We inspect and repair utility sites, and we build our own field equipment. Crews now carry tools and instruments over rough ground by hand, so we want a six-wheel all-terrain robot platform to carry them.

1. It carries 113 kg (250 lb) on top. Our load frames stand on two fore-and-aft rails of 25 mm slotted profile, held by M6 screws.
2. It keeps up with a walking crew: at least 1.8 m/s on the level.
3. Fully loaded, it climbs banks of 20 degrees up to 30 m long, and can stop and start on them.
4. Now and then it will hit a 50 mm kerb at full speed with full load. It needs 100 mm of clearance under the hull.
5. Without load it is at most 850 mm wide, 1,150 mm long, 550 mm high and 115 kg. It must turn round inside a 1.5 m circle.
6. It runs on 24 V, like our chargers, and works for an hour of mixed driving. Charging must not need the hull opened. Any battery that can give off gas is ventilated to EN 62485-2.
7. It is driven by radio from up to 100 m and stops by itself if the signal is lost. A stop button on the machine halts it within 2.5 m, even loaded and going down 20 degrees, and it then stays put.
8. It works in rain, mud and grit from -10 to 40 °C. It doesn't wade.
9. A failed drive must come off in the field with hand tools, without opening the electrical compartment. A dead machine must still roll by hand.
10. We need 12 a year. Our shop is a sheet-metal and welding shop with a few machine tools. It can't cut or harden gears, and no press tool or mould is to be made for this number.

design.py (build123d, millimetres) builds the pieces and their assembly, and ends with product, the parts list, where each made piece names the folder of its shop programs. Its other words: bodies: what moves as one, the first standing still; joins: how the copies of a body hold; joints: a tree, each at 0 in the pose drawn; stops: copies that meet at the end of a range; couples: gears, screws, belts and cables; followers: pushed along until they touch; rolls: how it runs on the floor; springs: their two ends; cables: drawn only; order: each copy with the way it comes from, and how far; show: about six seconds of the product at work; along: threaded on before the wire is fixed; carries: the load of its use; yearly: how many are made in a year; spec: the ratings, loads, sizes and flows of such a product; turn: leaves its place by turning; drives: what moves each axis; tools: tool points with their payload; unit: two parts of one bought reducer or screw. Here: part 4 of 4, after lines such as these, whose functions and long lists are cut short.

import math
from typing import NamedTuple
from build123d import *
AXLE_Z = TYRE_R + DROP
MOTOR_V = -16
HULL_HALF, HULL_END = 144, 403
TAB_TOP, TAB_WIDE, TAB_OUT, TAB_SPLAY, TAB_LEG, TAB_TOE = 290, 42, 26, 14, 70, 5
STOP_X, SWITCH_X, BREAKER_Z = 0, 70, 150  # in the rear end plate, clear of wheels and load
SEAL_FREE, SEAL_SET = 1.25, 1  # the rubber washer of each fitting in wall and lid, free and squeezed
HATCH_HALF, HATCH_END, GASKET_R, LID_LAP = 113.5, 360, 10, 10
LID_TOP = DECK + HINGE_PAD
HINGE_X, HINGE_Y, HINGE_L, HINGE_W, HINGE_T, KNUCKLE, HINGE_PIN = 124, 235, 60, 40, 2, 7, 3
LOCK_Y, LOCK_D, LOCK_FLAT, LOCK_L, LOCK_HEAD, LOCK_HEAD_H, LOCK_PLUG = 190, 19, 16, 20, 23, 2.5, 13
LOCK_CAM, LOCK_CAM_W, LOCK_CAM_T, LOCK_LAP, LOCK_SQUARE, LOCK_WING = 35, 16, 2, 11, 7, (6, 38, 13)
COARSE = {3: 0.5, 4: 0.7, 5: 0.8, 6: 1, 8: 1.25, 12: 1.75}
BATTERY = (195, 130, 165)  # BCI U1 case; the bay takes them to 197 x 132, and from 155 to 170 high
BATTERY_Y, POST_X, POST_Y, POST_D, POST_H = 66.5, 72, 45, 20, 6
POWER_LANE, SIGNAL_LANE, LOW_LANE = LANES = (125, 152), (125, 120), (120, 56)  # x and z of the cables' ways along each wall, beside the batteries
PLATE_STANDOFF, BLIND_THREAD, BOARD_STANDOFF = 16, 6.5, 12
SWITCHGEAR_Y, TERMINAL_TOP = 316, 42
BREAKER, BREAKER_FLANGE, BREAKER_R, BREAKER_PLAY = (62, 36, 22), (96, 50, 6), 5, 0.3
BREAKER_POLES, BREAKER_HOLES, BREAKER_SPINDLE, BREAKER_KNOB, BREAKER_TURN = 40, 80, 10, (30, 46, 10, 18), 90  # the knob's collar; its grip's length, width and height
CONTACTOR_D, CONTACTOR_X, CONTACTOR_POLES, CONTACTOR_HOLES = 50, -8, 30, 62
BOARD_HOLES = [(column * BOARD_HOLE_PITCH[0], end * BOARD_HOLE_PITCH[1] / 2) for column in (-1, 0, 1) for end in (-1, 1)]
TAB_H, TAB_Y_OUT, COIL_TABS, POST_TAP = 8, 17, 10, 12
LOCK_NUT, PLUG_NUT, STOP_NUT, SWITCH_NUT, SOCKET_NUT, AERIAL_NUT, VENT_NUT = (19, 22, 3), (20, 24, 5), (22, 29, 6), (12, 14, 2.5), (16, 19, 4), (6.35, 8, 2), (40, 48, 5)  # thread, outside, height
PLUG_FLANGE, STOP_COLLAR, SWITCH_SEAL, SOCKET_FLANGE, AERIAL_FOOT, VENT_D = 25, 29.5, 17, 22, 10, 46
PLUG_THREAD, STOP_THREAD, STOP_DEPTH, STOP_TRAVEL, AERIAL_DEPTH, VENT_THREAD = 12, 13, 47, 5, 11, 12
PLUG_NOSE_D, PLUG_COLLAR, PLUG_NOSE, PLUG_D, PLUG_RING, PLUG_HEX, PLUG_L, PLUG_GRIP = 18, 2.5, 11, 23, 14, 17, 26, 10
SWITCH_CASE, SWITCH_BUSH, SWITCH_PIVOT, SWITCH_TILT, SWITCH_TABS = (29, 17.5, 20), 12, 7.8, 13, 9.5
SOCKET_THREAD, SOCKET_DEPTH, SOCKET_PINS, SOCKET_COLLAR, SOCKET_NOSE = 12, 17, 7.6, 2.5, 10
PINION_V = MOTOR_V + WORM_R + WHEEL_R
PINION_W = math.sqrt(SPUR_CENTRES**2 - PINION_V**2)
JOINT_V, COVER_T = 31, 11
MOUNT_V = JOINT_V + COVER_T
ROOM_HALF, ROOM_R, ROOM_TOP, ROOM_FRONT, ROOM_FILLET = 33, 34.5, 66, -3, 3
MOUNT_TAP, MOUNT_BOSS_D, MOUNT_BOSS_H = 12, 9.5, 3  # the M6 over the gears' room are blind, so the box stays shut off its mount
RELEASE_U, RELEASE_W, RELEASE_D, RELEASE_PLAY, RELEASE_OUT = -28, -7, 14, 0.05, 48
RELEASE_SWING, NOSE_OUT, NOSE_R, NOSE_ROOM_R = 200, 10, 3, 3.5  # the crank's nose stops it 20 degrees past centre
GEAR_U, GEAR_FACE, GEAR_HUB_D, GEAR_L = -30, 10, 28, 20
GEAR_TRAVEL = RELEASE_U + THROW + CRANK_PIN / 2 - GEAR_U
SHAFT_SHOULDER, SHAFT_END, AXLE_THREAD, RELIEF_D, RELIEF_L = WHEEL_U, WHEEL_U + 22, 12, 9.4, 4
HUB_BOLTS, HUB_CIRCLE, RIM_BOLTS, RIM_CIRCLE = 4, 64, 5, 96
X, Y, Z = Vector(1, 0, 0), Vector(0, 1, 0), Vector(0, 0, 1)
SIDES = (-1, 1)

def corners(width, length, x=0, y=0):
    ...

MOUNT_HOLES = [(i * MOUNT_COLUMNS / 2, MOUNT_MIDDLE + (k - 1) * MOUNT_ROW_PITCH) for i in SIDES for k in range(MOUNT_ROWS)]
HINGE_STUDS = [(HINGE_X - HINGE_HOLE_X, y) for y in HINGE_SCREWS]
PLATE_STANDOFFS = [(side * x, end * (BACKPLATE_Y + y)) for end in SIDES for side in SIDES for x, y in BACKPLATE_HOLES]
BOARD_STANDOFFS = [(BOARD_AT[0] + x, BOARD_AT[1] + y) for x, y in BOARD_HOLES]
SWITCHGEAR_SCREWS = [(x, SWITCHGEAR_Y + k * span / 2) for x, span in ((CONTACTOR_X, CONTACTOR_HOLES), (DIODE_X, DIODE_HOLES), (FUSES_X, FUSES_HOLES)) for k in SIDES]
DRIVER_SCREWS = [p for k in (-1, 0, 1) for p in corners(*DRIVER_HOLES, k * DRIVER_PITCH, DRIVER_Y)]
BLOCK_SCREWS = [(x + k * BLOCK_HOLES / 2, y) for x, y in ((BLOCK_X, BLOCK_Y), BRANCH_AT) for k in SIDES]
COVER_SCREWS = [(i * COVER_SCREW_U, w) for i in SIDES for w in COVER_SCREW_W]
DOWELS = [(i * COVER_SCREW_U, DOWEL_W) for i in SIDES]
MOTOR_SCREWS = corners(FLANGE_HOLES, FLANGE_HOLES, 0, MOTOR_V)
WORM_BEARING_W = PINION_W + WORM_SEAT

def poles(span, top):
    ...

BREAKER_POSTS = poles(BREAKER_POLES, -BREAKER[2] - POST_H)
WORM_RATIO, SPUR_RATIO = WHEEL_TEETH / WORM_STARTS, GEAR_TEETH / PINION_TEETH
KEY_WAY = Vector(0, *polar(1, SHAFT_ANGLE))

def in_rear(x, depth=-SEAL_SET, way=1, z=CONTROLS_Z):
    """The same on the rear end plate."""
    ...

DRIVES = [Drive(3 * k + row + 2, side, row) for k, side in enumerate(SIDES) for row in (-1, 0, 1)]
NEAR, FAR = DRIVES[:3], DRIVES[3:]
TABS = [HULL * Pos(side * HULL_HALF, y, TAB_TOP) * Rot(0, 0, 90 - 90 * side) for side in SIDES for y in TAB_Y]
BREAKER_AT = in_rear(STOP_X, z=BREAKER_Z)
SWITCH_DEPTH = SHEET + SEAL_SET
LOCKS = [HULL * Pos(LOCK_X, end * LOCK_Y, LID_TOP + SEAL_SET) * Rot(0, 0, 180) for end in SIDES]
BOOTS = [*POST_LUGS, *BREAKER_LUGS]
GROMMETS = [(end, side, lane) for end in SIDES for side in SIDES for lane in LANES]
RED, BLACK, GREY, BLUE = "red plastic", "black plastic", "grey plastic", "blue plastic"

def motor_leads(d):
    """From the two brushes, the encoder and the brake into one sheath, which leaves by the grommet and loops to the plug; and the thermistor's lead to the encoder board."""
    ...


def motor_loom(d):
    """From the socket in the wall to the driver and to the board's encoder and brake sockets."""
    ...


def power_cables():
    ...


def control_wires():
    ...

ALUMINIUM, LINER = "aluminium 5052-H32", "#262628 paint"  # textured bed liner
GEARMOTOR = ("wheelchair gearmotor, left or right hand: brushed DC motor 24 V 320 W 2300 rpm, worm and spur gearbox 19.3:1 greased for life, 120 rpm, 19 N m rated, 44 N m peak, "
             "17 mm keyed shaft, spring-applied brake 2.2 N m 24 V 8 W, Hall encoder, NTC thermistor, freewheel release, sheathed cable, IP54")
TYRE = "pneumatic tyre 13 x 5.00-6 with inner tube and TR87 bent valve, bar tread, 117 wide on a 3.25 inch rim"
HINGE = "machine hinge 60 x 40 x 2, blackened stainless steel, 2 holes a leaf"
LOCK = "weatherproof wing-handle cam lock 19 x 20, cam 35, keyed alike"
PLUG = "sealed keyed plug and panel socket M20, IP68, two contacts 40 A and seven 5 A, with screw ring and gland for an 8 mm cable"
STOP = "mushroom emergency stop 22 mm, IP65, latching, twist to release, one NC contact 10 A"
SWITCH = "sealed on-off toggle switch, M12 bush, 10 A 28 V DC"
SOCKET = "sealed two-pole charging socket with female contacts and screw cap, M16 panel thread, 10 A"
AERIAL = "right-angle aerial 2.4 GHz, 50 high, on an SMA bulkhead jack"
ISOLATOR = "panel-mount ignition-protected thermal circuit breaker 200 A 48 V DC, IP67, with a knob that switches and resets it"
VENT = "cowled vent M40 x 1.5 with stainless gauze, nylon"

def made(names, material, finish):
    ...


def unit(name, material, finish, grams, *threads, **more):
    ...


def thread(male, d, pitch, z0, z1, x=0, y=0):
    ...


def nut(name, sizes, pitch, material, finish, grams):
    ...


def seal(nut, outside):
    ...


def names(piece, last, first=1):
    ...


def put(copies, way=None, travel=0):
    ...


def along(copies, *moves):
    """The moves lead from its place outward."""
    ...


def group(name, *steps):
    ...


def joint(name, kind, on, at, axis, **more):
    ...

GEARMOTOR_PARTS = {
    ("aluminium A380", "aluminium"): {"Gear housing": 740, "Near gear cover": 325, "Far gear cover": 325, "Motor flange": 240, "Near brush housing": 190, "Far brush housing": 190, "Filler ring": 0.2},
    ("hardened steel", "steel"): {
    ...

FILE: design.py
MOUNT_THREADS = [{"male": False, "d": 6, "pitch": COARSE[6], "from": [u, MOUNT_V, w], "to": [u, MOUNT_V - (MOUNT_TAP if w < ROOM_TOP else COVER_T), w]} for u, w in MOUNT_HOLES]
GEARMOTOR_THREADS = {"Near gear cover": MOUNT_THREADS, "Far gear cover": MOUNT_THREADS, "Output shaft": [thread(True, AXLE_THREAD, COARSE[AXLE_THREAD], SHAFT_SHOULDER + RELIEF_L, SHAFT_END)]}

PIECES = {
    **made(["Floor", "Near side plate", "Far side plate", "End plate", "Control plate", "Deck", "Cross rib", "Wall gusset", "Battery tray", "Near end mount", "Near middle mount", "Far end mount", "Far middle mount", "Rail tab", "Winch eye", "Hinge pad", "Lid"], ALUMINIUM, LINER),
    **made(["Lock keeper"], "aluminium 6061-T6", LINER),
    **made(["Battery clamp", "Front backplate", "Rear backplate"], ALUMINIUM, "aluminium"),
    **made(["Lid gasket", "Battery pad"], "foam", "black rubber"),  # closed-cell EPDM, soft and firm
    **made(["Control board"], "FR4", "green plastic"),
    **made(["Hub"], "steel C45", "dark grey paint"),
    **made(["Rim half", "Outer rim half"], "structural steel S355", "black paint"),
    **{name: {"bought": size, **({"finish": "zinc steel"} if size.startswith(("ISO4762", "ISO7380")) else {})} for name, size in {
        "Hinge screw": "ISO7380 M4x6", "Hinge stud": "STUD M4x10", "Hinge nut": "ISO4032 M4",
        "Backplate screw": "ISO7380 M4x10", "Switchgear screw": "ISO7380 M4x8", "Driver screw": "ISO7380 M4x8", "Block screw": "ISO7380 M4x8",
        "Board screw": "ISO7380 M3x6", "Mount screw": "ISO4762 M6x20", "Clamp screw": "ISO4762 M6x30", "Rim bolt": "ISO4017 M6x20", "Terminal bolt": "ISO4017 M6x12", "Hub bolt": "ISO4017 M8x16",
        "Rim nut": "ISO7040 M6", "Clinch nut": "CLINCH M6", "Axle nut": "ISO7040 M12", "Board standoff": "STANDOFF M3x12",
        "Mount washer": "ISO7089 M6", "Breaker screw": "ISO7380 M5x20", "Breaker nut": "ISO7040 M5"}.items()},
    **{name: unit(GEARMOTOR, material, finish, grams, *GEARMOTOR_THREADS.get(name, ())) for (material, finish), parts in GEARMOTOR_PARTS.items() for name, grams in parts.items()},
    "Hub key": unit("parallel key DIN6885 A 5 x 5 x 36, steel C45", "steel C45", "bright steel", 7),
    "Backplate standoff": unit("self-clinching standoff M4 x 16, blind, steel", "steel", "zinc steel", 4, thread(False, 4, COARSE[4], PLATE_STANDOFF, PLATE_STANDOFF - BLIND_THREAD)),
    "Clamp spacer": unit("round spacer 6.4 x 13 x 12, aluminium", "aluminium", "aluminium", 3),
    "Axle washer": unit("large or penny washer ISO7093 M12, 37 x 3, zinc steel", "steel", "zinc steel", 22),
    "Tyre": unit(TYRE, "rubber", "black rubber", 1700),
    "Inner tube": unit(TYRE, "rubber", "black rubber", 250),
    "Fixed leaf": unit(HINGE, "stainless steel", "blackened steel", 26),
    "Moving leaf": unit(HINGE, "stainless steel", "blackened steel", 21),
    "Lock barrel": unit(LOCK, "zinc die-cast", "chrome", 18, thread(True, LOCK_D, 1, 0, -LOCK_L)),
    "Lock plug": unit(LOCK, "zinc die-cast", "black paint", 42),
    "Lock cam": unit(LOCK, "steel", "zinc steel", 12),
    "Lock barrel nut": nut(LOCK, LOCK_NUT, 1, "zinc steel", "zinc steel", 3),
    "Lock seal": seal(LOCK_NUT, LOCK_HEAD),
    "Motor socket seal": seal(PLUG_NUT, PLUG_FLANGE),
    "Stop button seal": seal(STOP_NUT, STOP_COLLAR),
    "Main switch seal": seal(SWITCH_NUT, SWITCH_SEAL),
    "Charge socket seal": seal(SOCKET_NUT, SOCKET_FLANGE),
    "Aerial seal": seal(AERIAL_NUT, AERIAL_FOOT),
    "Vent seal": seal(VENT_NUT, VENT_D),
    "Battery": unit("sealed lead-acid battery U1, 12 V 35 Ah, AGM, with lifting straps", "ABS", "dark grey plastic", 10600, *[thread(False, 6, 1, BATTERY[2] + POST_H, BATTERY[2] + POST_H - POST_TAP, side * POST_X, POST_Y) for side in SIDES]),
    "Cable lug": unit("tubular cable lug 35 mm2 for M6, tinned, heat-shrunk", "copper", "tin", 18),
    "Terminal boot": unit("clip-on insulating terminal boot for a 20 mm post, epdm", "rubber", "black rubber", 4, flexible=True),
    "Breaker": unit(ISOLATOR, "thermoset plastic", BLACK, 180, *[thread(False, 6, 1, z, z + POST_TAP, x) for x, _, z in BREAKER_POSTS]),
    "Breaker knob": unit(ISOLATOR, "pa6", RED, 12),
    "Breaker seal": unit(f"flat panel gasket {BREAKER_FLANGE[0]} x {BREAKER_FLANGE[1]} x {SEAL_FREE}, epdm", "rubber", "black rubber", 4),
    "Contactor": unit("sealed DC contactor 250 A, coil 24 V 6 W", "pa6", GREY, 300, *[thread(False, 6, 1, z, z - POST_TAP, x) for x, _, z in poles(CONTACTOR_POLES, TERMINAL_TOP)]),
    "Bypass diode": unit("Schottky diode module SOT-227, 2 x 120 A 60 V with both halves linked, isolated base", "epoxy", BLACK, 35),
    "Fuse block": unit("ignition-protected blade fuse block, two ways, with fuses 7.5 A and 10 A 32 V", "pa6", BLACK, 45),
    "Branch fuses": unit("covered fuse block, busbar 250 A, with three MIDI fuses 70 A and one blade fuse 5 A 32 V", "pa6", BLACK, 160),
    "Motor driver": unit("two-channel DC motor driver 24 V, 2 x 32 A, 64 A peak, settable current limit, regenerative, reports its currents by serial, on its heat sink", "aluminium", "blue paint", 125),
    "Distribution block": unit("power distribution block 250 A, one way in and six out", "pa6", GREY, 110),
    "Receiver": unit("radio control receiver 2.4 GHz for two aerials, diversity, 5 V, serial output", "ABS", BLACK, 15),
    "Grommet": unit("open grommet, hole 20, bore 15, for 1/8 inch sheet", "rubber", "black rubber", 2, flexible=True),
    "Motor socket": unit(PLUG, "pa6", BLACK, 14, thread(True, PLUG_NUT[0], 1.5, 0, -PLUG_THREAD), thread(True, PLUG_NOSE_D, 1, PLUG_COLLAR, PLUG_NOSE)),
    "Motor plug": unit(PLUG, "pa6", BLACK, 14, thread(False, PLUG_NOSE_D, 1, PLUG_COLLAR + 1, PLUG_NOSE)),
    "Motor socket nut": nut(PLUG, PLUG_NUT, 1.5, "pa6", BLACK, 1.3),
    "Stop button": unit(STOP, "pa6", "yellow plastic", 14, thread(True, STOP_NUT[0], 1.5, 0, -STOP_THREAD)),
    "Stop button head": unit(STOP, "pa6", RED, 14),
    "Stop button nut": nut(STOP, STOP_NUT, 1.5, "pa6", GREY, 4),
    "Stop button contacts": unit(STOP, "pa6", GREY, 17),
    "Main switch": unit(SWITCH, "brass", "nickel", 21, thread(True, SWITCH_NUT[0], 1, 0, SWITCH_BUSH)),
    "Main switch lever": unit(SWITCH, "brass", "chrome", 5),
    "Main switch nut": nut(SWITCH, SWITCH_NUT, 1, "brass", "nickel", 1),
    "Charge socket": unit(SOCKET, "pa6", BLACK, 9, thread(True, SOCKET_NUT[0], 1, 0, -SOCKET_THREAD), thread(True, SOCKET_NUT[0], 1, SOCKET_COLLAR, SOCKET_NOSE)),
    "Charge socket cap": unit(SOCKET, "pa6", BLACK, 2, thread(False, SOCKET_NUT[0], 1, SOCKET_COLLAR + 1, SOCKET_NOSE)),
    "Charge socket nut": nut(SOCKET, SOCKET_NUT, 1, "pa6", BLACK, 0.6),
    "Vent": unit(VENT, "pa6", BLACK, 23, thread(True, VENT_NUT[0], 1.5, 0, -VENT_THREAD)),
    "Vent nut": nut(VENT, VENT_NUT, 1.5, "pa6", BLACK, 3),
    "Aerial": unit(AERIAL, "brass", BLACK, 12, thread(True, AERIAL_NUT[0], 0.7, 0, -AERIAL_DEPTH)),
    "Aerial nut": nut(AERIAL, AERIAL_NUT, 0.7, "brass", "brass", 0.4),
}


def mount_of(d):
    return f"{d.hand} end mount-{1 + (d.row > 0)}" if d.row else f"{d.hand} middle mount-1"


def drive_bodies(d):
    return {
        f"{d.name} wheel": [
            *d.own("Output shaft", "Gear spring", "Seal sleeve", "Hub key", "Hub", "Rim half", "Outer rim half", "Tyre", "Inner tube", "Axle washer", "Axle nut"),
            *d.own("Thrust collar", "Axle bearing inner ring", each=2), *d.own("Rim bolt", "Rim nut", each=RIM_BOLTS), *d.own("Hub bolt", each=HUB_BOLTS)],
        f"{d.name} gear": d.own("Output gear", "Shift ring"),
        f"{d.name} pinion": [*d.own("Pinion shaft", "Worm wheel", "Worm wheel key", "Wheel spacer"), *d.own("Pinion bearing inner ring", each=2)],
        f"{d.name} armature": d.own("Worm", "Worm bearing inner ring", "Worm circlip", "Coupling", "Armature", "Winding", "Brake disc"),
        f"{d.name} release": d.own("Release cam", "Release O-ring", "Release circlip"),
    }


def drive_joints(d):
    return [
        joint(f"{d.name} wheel", "hinge", "hull", d.at(), X),
        joint(f"{d.name} pinion", "hinge", "hull", d.at(0, PINION_V, PINION_W), X),
        joint(f"{d.name} armature", "hinge", "hull", d.at(0, MOTOR_V, WORM_BEARING_W), Z),
        joint(f"{d.name} gear", "slide", f"{d.name} wheel", d.at(GEAR_U), d.out, range=[0, GEAR_TRAVEL]),
        joint(f"{d.name} release", "hinge", "hull", d.at(RELEASE_U, MOUNT_V, RELEASE_W), Y, range=[0, RELEASE_SWING], holds_by=[*d.own("Release O-ring"), d.handed("gear cover")]),
    ]


EACH = {  # the parts that a gearmotor has more than one of
    "Cover screw": len(COVER_SCREWS), "Motor screw": len(MOTOR_SCREWS), "Dowel": len(DOWELS),
    **dict.fromkeys(["Thrust collar", "Pinion cap", *[f"{shaft} bearing {part}" for shaft in ("Pinion", "Axle") for part in ("inner ring", "outer ring", "circlip")]], 2),
}


def gearmotor_steps(d):
    common = [name for parts in GEARMOTOR_PARTS.values() for name in parts if not name.startswith(("Near", "Far"))]
    gearmotor = [*[copy for name in common for copy in d.own(name, each=EACH.get(name, 1))], d.handed("gear cover"), d.handed("brush housing")]
    return [
        along(gearmotor, -(RELEASE_OUT + 7) * Y, 130 * d.out), put(d.own("Mount washer", each=len(MOUNT_HOLES)), Y, 10), put(d.own("Mount screw", each=len(MOUNT_HOLES)), Y, 25),
        along(d.own("Motor plug"), 9 * d.out, (-20 if d.row > 0 else 20) * Y, HATCH), put(d.own("Hub key"), KEY_WAY, 10),
    ]


def wheel_steps(d):
    own, out = d.own, d.out
    return [
        group(
            f"{d.name} rim", put(own("Rim half")), put(own("Tyre", "Inner tube"), out, 70), put(own("Outer rim half"), out, 70),
            put(own("Rim bolt", each=RIM_BOLTS), -out, 20), put(own("Rim nut", each=RIM_BOLTS), out, 15), put(own("Hub"), -out, 70), put(own("Hub bolt", each=HUB_BOLTS), out, 25)),
        put(f"@{d.name} rim", out, 90), put(own("Axle washer"), out, 25), put(own("Axle nut"), out, 20),
    ]


SIDE_PLATES, RIBS, END_PLATES = ["Near side plate-1", "Far side plate-1"], names("Cross rib", 2), ["End plate-1", "Control plate-1"]
WALL_GUSSETS = names("Wall gusset", 2), names("Wall gusset", 4, 3)
# Each mount has a TIG fillet of 4 on both sides. Under the middle gearboxes, whose covers lie 2 above the skid, the front fillet is dressed back to 1.5
WELDS = [
    *[(gusset, wall) for wall, gussets in zip(SIDE_PLATES, WALL_GUSSETS) for gusset in gussets],
    *[(a, b) for a in SIDE_PLATES for b in ["Floor-1", "Deck-1", *RIBS, *END_PLATES]],
    *[(a, "Floor-1") for a in ["Battery tray-1", *RIBS, *END_PLATES]],
    *[(a, "Deck-1") for a in [*END_PLATES, *names("Hinge pad", 2), *names("Lock keeper", 2)]],
    *zip(names("Winch eye", 2), END_PLATES),
    *[(copy, f"{d.hand} side plate-1") for d in DRIVES for copy in (mount_of(d), *d.own("Rail tab"))],
]
TAB_CORNER = Vector(HULL_HALF - HINGE_X, TAB_TOP - LID_TOP - KNUCKLE / 2)  # the open lid lies on the rail tabs
LID_OPEN = math.floor(180 - math.degrees(math.atan2(TAB_CORNER.Y, TAB_CORNER.X) - math.asin(KNUCKLE / 2 / TAB_CORNER.length)))
HATCH = 70 * Z  # up and out through it
LOCK_NAMES = ("front lock", "rear lock")
UNLOCKED = {lock: 90 for lock in LOCK_NAMES}

product = {
    "name": "Six-wheel all-terrain robot platform",
    "yearly": 12,
    "pieces": PIECES,
    "bodies": {
        "hull": ["Floor-1"],
        **{name: copies for d in DRIVES for name, copies in drive_bodies(d).items()},
        "lid": ["Lid-1", "Lid gasket-1", *names("Moving leaf", 2), *names("Hinge stud", 4), *names("Hinge nut", 4), *names("Lock barrel", 2), *names("Lock barrel nut", 2), *names("Lock seal", 2)],
        **{lock: [plug, cam] for lock, plug, cam in zip(LOCK_NAMES, names("Lock plug", 2), names("Lock cam", 2))},
        "stop button": ["Stop button head-1"],
        "main switch": ["Main switch lever-1"],
        "breaker": ["Breaker knob-1"],
    },
    # Screws and plain nuts go on with thread-locking compound, which isn't listed
    "joins": [
        *[[a, b, "weld"] for a, b in WELDS],
        *[[copy, "Floor-1", "press"] for copy in names("Backplate standoff", len(PLATE_STANDOFFS))],
        *[[copy, "Rear backplate-1", "press"] for copy in names("Board standoff", len(BOARD_STANDOFFS))],
        *[[copy, "Lid-1", "press"] for copy in names("Hinge stud", len(HINGE_STUDS))],
        *[[copy, rib, "press"] for copy, rib in zip(names("Clinch nut", 2), RIBS)],
        *[[copy, RIBS[end > 0], "snap"] for copy, (end, _, _) in zip(names("Grommet", len(GROMMETS)), GROMMETS)],
        ["Lid gasket-1", "Lid-1", "glue"], ["Battery pad-1", "Battery clamp-1", "glue"],
        ["Receiver-1", "Rear backplate-1", "glue"],  # a double-sided pad, from which it peels off
        *[[boot, post, "clamp"] for boot, post in zip(names("Terminal boot", len(BOOTS)), ["Battery-1", "Battery-1", "Battery-2", "Battery-2", "Breaker-1", "Breaker-1"])],
    ],
    "joints": [
        *[j for d in DRIVES for j in drive_joints(d)],
        joint("lid", "hinge", "hull", (HINGE_X, 0, AXLE_Z + LID_TOP + KNUCKLE / 2), Y, range=[0, LID_OPEN], after=UNLOCKED, holds_by="hand"),
        *[joint(lock, "hinge", "lid", place.position, Z, range=[0, 90], holds_by=[f"Lock plug-{k + 1}", f"Lock barrel-{k + 1}"]) for k, (lock, place) in enumerate(zip(LOCK_NAMES, LOCKS))],
        joint("stop button", "slide", "hull", in_rear(STOP_X).position, -Y, range=[0, STOP_TRAVEL], holds_by=["Stop button head-1", "Stop button-1"]),
        joint("main switch", "hinge", "hull", in_rear(SWITCH_X, SWITCH_DEPTH - SWITCH_PIVOT).position, -X, range=[0, 2 * SWITCH_TILT], holds_by=["Main switch lever-1", "Main switch-1"]),
        joint("breaker", "hinge", "hull", BREAKER_AT.position, Y, range=[0, BREAKER_TURN], holds_by=["Breaker knob-1", "Breaker-1"]),
    ],
    "stops": [
        {"joint": "lid", "at": LID_OPEN, "between": ["Lid-1", "Rail tab-5"]},
        *[{"joint": f"{d.name} release", "at": end, "between": [*d.own("Release cam"), d.handed("gear cover")]} for d in DRIVES for end in (0, RELEASE_SWING)],
    ],
    "couples": [couple for d in DRIVES for couple in (
        {"follows": f"{d.name} pinion", "drive": f"{d.name} wheel", "ratio": -SPUR_RATIO, "between": d.own("Pinion shaft", "Output gear"), "unit": True},
        {"follows": f"{d.name} armature", "drive": f"{d.name} pinion", "ratio": WORM_RATIO, "between": d.own("Worm", "Worm wheel")})],
    # In mesh, the spring holds the gear on its thrust collar, 1 mm clear of the cam
    "followers": [{"joint": f"{d.name} gear", "between": d.own("Shift ring", "Release cam"), "toward": -1} for d in DRIVES],
    "springs": [{"copy": d.own("Gear spring")[0], "from": [f"{d.name} wheel", list(d.at(-GEAR_U))], "to": [f"{d.name} gear", list(d.at(GEAR_U + GEAR_L))]} for d in DRIVES],
    "drives": [{"joint": f"{d.name} wheel", "by": d.own("Motor can", "Armature"), "rated": 19, "peak": 44, "speed": 720, "brake": True} for d in DRIVES],
    "tools": [{"on": "Rail tab-2", "at": [0, 0, AXLE_Z + TAB_TOP], "payload_kg": 113}],  # the load lies on all six tabs, by the user's own rails
    "carries": [{"on": names("Rail tab", len(TABS)), "newtons": 1110}],
    "rolls": {"along": [0, -1, 0], "wheels": [[f"{d.name} wheel", *d.own("Tyre")] for d in DRIVES]},
    # Rails
    #   24 V battery, 130 A at most, 120 A in a loaded spin (35 mm2): two 12 V 35 Ah in series > breaker 200 A, the isolator, worked from outside > contactor 250 A > branch fuses;
    #     minus > distribution block. The bypass diode lies across the contactor, so that braking current reaches the batteries when this is open.
    #     The board adds up the battery currents that the drivers report and holds them to 130 A, at which a half-charged pack keeps 21.3 V. Six motors that start with 34 A each draw 109 A.
    #     From 21 V down to 19 V it eases that limit to nothing, so that a tired pack slows the robot and doesn't trip it.
    #   24 V drives, 3 x 68 A at most: a 70 A branch fuse > one two-channel driver an axle (10 mm2) > socket and plug > each motor by two wires of its cable (3.3 mm2), 15 A rated.
    #     The drivers' limit is set to 34 A a motor, which gives the peak torque and spares the gears a stall.
    #     The board sums each motor's heat from its reported current: 34 A may last 30 s, 26 A a minute and 20 A 160 s, then 15 A is the limit. A wheel that is blocked for 2 s is switched off.
    #     Each motor's thermistor takes its limit down to nothing between 90 and 110 C.
    #   24 V control, 2.4 A, fuse 7.5 A (1.5 mm2): the contactor's input > fuse block (10 mm2) > main switch > control board, fuse 4 A > stop button, and behind the stop button
    #     the contactor's coil, 0.25 A > the board's transistor;
    #     a 3 A fuse > six brakes, 0.33 A each, by a two-core lead each > the board's MOSFET;
    #     precharge: the board's 22 ohms > the branch block's 5 A fuse > the drivers' capacitors, for a second before the contactor closes.
    #     The stop button opens all three itself: the drives lose their supply and the brakes close, with 42 N m a wheel. A laden 20 degree slope, on which four wheels bear, asks 30.
    #     When the radio has been lost for 0.5 s, or the supply has been under 19 V for 5 s, the board slows the robot to rest in a second and then drops contactor and brakes; over 30 V it drops them at once.
    #   5 V, 0.5 A: the board's converter > its processor, the receiver and the six encoders, each by one five-core lead, whose fifth core is the thermistor's.
    #   Signals: a three-core serial link, both ways, between the board and each driver; two aerials > the receiver, which takes the stronger.
    #   Charge, 4 A, fuse 10 A: the socket > fuse block > the contactor's input; its minus > distribution block.
    "cables": [*power_cables(), *[lead for d in DRIVES for lead in motor_leads(d) + motor_loom(d)], *control_wires()],
    # The hull is coated once its tabs are on, and is wired before the batteries go in; neither is a step here
    "order": [
        put("Floor-1"), put(names("Backplate standoff", len(PLATE_STANDOFFS)), -Z, 20), put("Battery tray-1", Z, 30), put(RIBS, Z, 40), along(names("Clinch nut", 2), -8 * Z, 180 * X),
        put(SIDE_PLATES[0], -X, 40), put(SIDE_PLATES[1], X, 40), put(END_PLATES[0], -Y, 20), put(END_PLATES[1], Y, 20),
        put("Winch eye-1", -Y, 20), put("Winch eye-2", Y, 20),
        along(WALL_GUSSETS[0], 30 * X, 4 * HATCH), along(WALL_GUSSETS[1], -30 * X, 4 * HATCH),
        group("deck", put("Deck-1"), put(names("Hinge pad", 2), Z, 10), put(names("Lock keeper", 2), -Z, 10)), put("@deck", Z, 20),
        *[put([mount_of(d) for d in hand] + [tab for d in hand for tab in d.own("Rail tab")], hand[0].out, 110) for hand in (NEAR, FAR)],
        *[along(names("Grommet", len(LANES) * (k + 1), len(LANES) * k + 1), 20 * end * Y, -60 * side * X, 4 * HATCH) for k, (end, side) in enumerate(corners(2, 2))],
        group(
            "switchgear", put("Rear backplate-1"), put(names("Board standoff", len(BOARD_HOLES)), -Z, 15), put(["Contactor-1", "Bypass diode-1", "Fuse block-1", "Receiver-1", "Control board-1"], Z, 20),
            put(names("Switchgear screw", len(SWITCHGEAR_SCREWS)) + names("Board screw", len(BOARD_HOLES)), Z, 15), put(names("Cable lug", 8, 7), Z, 20), put(names("Terminal bolt", 8, 7), Z, 20)),
        group(
            "drivers", put("Front backplate-1"), put([*names("Motor driver", 3), "Distribution block-1", "Branch fuses-1"], Z, 20),
            put(names("Driver screw", len(DRIVER_SCREWS)) + names("Block screw", len(BLOCK_SCREWS)), Z, 15)),
        along("@switchgear", 160 * Z, -130 * Y, 2 * HATCH), along("@drivers", 160 * Z, 130 * Y, 2 * HATCH), put(names("Backplate screw", len(PLATE_STANDOFFS)), Z, 15),
        put(names("Motor socket seal", 3), -X, 5), put(names("Motor socket", 3), -X, 20), along(names("Motor socket nut", 3), 50 * X, HATCH),
        put(names("Motor socket seal", 6, 4), X, 5), put(names("Motor socket", 6, 4), X, 20), along(names("Motor socket nut", 6, 4), -50 * X, HATCH),
        put("Breaker seal-1", Y, 5), put(["Breaker-1", "Breaker knob-1"], Y, 40), put(names("Breaker screw", 2), Y, 25), along(names("Breaker nut", 2), -15 * Y, -40 * X, -45 * Y, 3 * HATCH),
        *[along(names(piece, 6, 5), -60 * Y, 3 * HATCH) for piece in ("Cable lug", "Terminal bolt", "Terminal boot")],
        put("Aerial seal-2", Y, 5), put("Aerial-2", Y, 20), along("Aerial nut-2", -60 * Y, HATCH),
        put("Vent seal-1", -X, 5), put("Vent-1", -X, 20),
        put(["Charge socket seal-1", "Aerial seal-1", "Vent seal-2"], X, 5), put(["Charge socket-1", "Aerial-1", "Vent-2"], X, 20),
        along(["Charge socket nut-1", "Vent nut-2"], -50 * X, HATCH), along("Aerial nut-1", -50 * X, 80 * Y, HATCH), along("Vent nut-1", 12 * X, HATCH / 2, 40 * X, 3 * HATCH), put("Charge socket cap-1", X, 10),
        put("Stop button seal-1", Y, 5), put(["Stop button-1", "Stop button head-1"], Y, 20), along("Stop button nut-1", -60 * Y, HATCH), along("Stop button contacts-1", -60 * Y, HATCH),
        along("Main switch seal-1", -60 * Y, HATCH), along(["Main switch-1", "Main switch lever-1"], -11.5 * Y, -19 * Y - 4 * Z, -50 * Y, HATCH), along("Main switch nut-1", 8.6 * Y, 18 * Y + 4 * Z, 10 * Y),
        *[step for d in DRIVES for step in gearmotor_steps(d)],
        *[step for d in DRIVES for step in wheel_steps(d)],
        put(names("Battery", 2), Z, 260), put(names("Clamp spacer", 2), Z, 90),
        group("battery clamp", put("Battery clamp-1"), put("Battery pad-1", -Z, 10)), put("@battery clamp", Z, 90), put(names("Clamp screw", 2), Z, 35),
        put(names("Cable lug", 4), Z, 15), put(names("Terminal bolt", 4), Z, 15), put(names("Terminal boot", 4), Z, 20),
        group(
            "lid", put("Lid-1"), put(names("Hinge stud", 4), -Z, 15), put("Lid gasket-1", -Z, 10),
            put(["Fixed leaf-1", "Moving leaf-1"], Z, 10), put(["Fixed leaf-2", "Moving leaf-2"], Z, 10), put(names("Hinge nut", 4), Z, 12),
            put(names("Lock seal", 2), Z, 10), *[put([f"Lock barrel-{k}", f"Lock plug-{k}"], Z, 25) for k in (1, 2)], put(names("Lock barrel nut", 2), -Z, 8), put(names("Lock cam", 2), -Z, 10)),
        {**along("@lid", (LOCK_LAP + 2) * X, HATCH), "turn": {"at": [-HATCH_HALF, 0, AXLE_Z + LID_TOP - LOCK_L], "axis": [0, -1, 0], "angle": 2.5}},
        put(names("Hinge screw", 4), Z, 12),
    ],
    "show": [
        {"move": {"roll": 520}, "seconds": 3.5},
        {"move": UNLOCKED, "seconds": 0.5},
        {"move": {"lid": LID_OPEN}, "seconds": 2},
    ],
    "spec": {"size": [762, 1016, 470], "grams": 91000, "volts": 24},
}
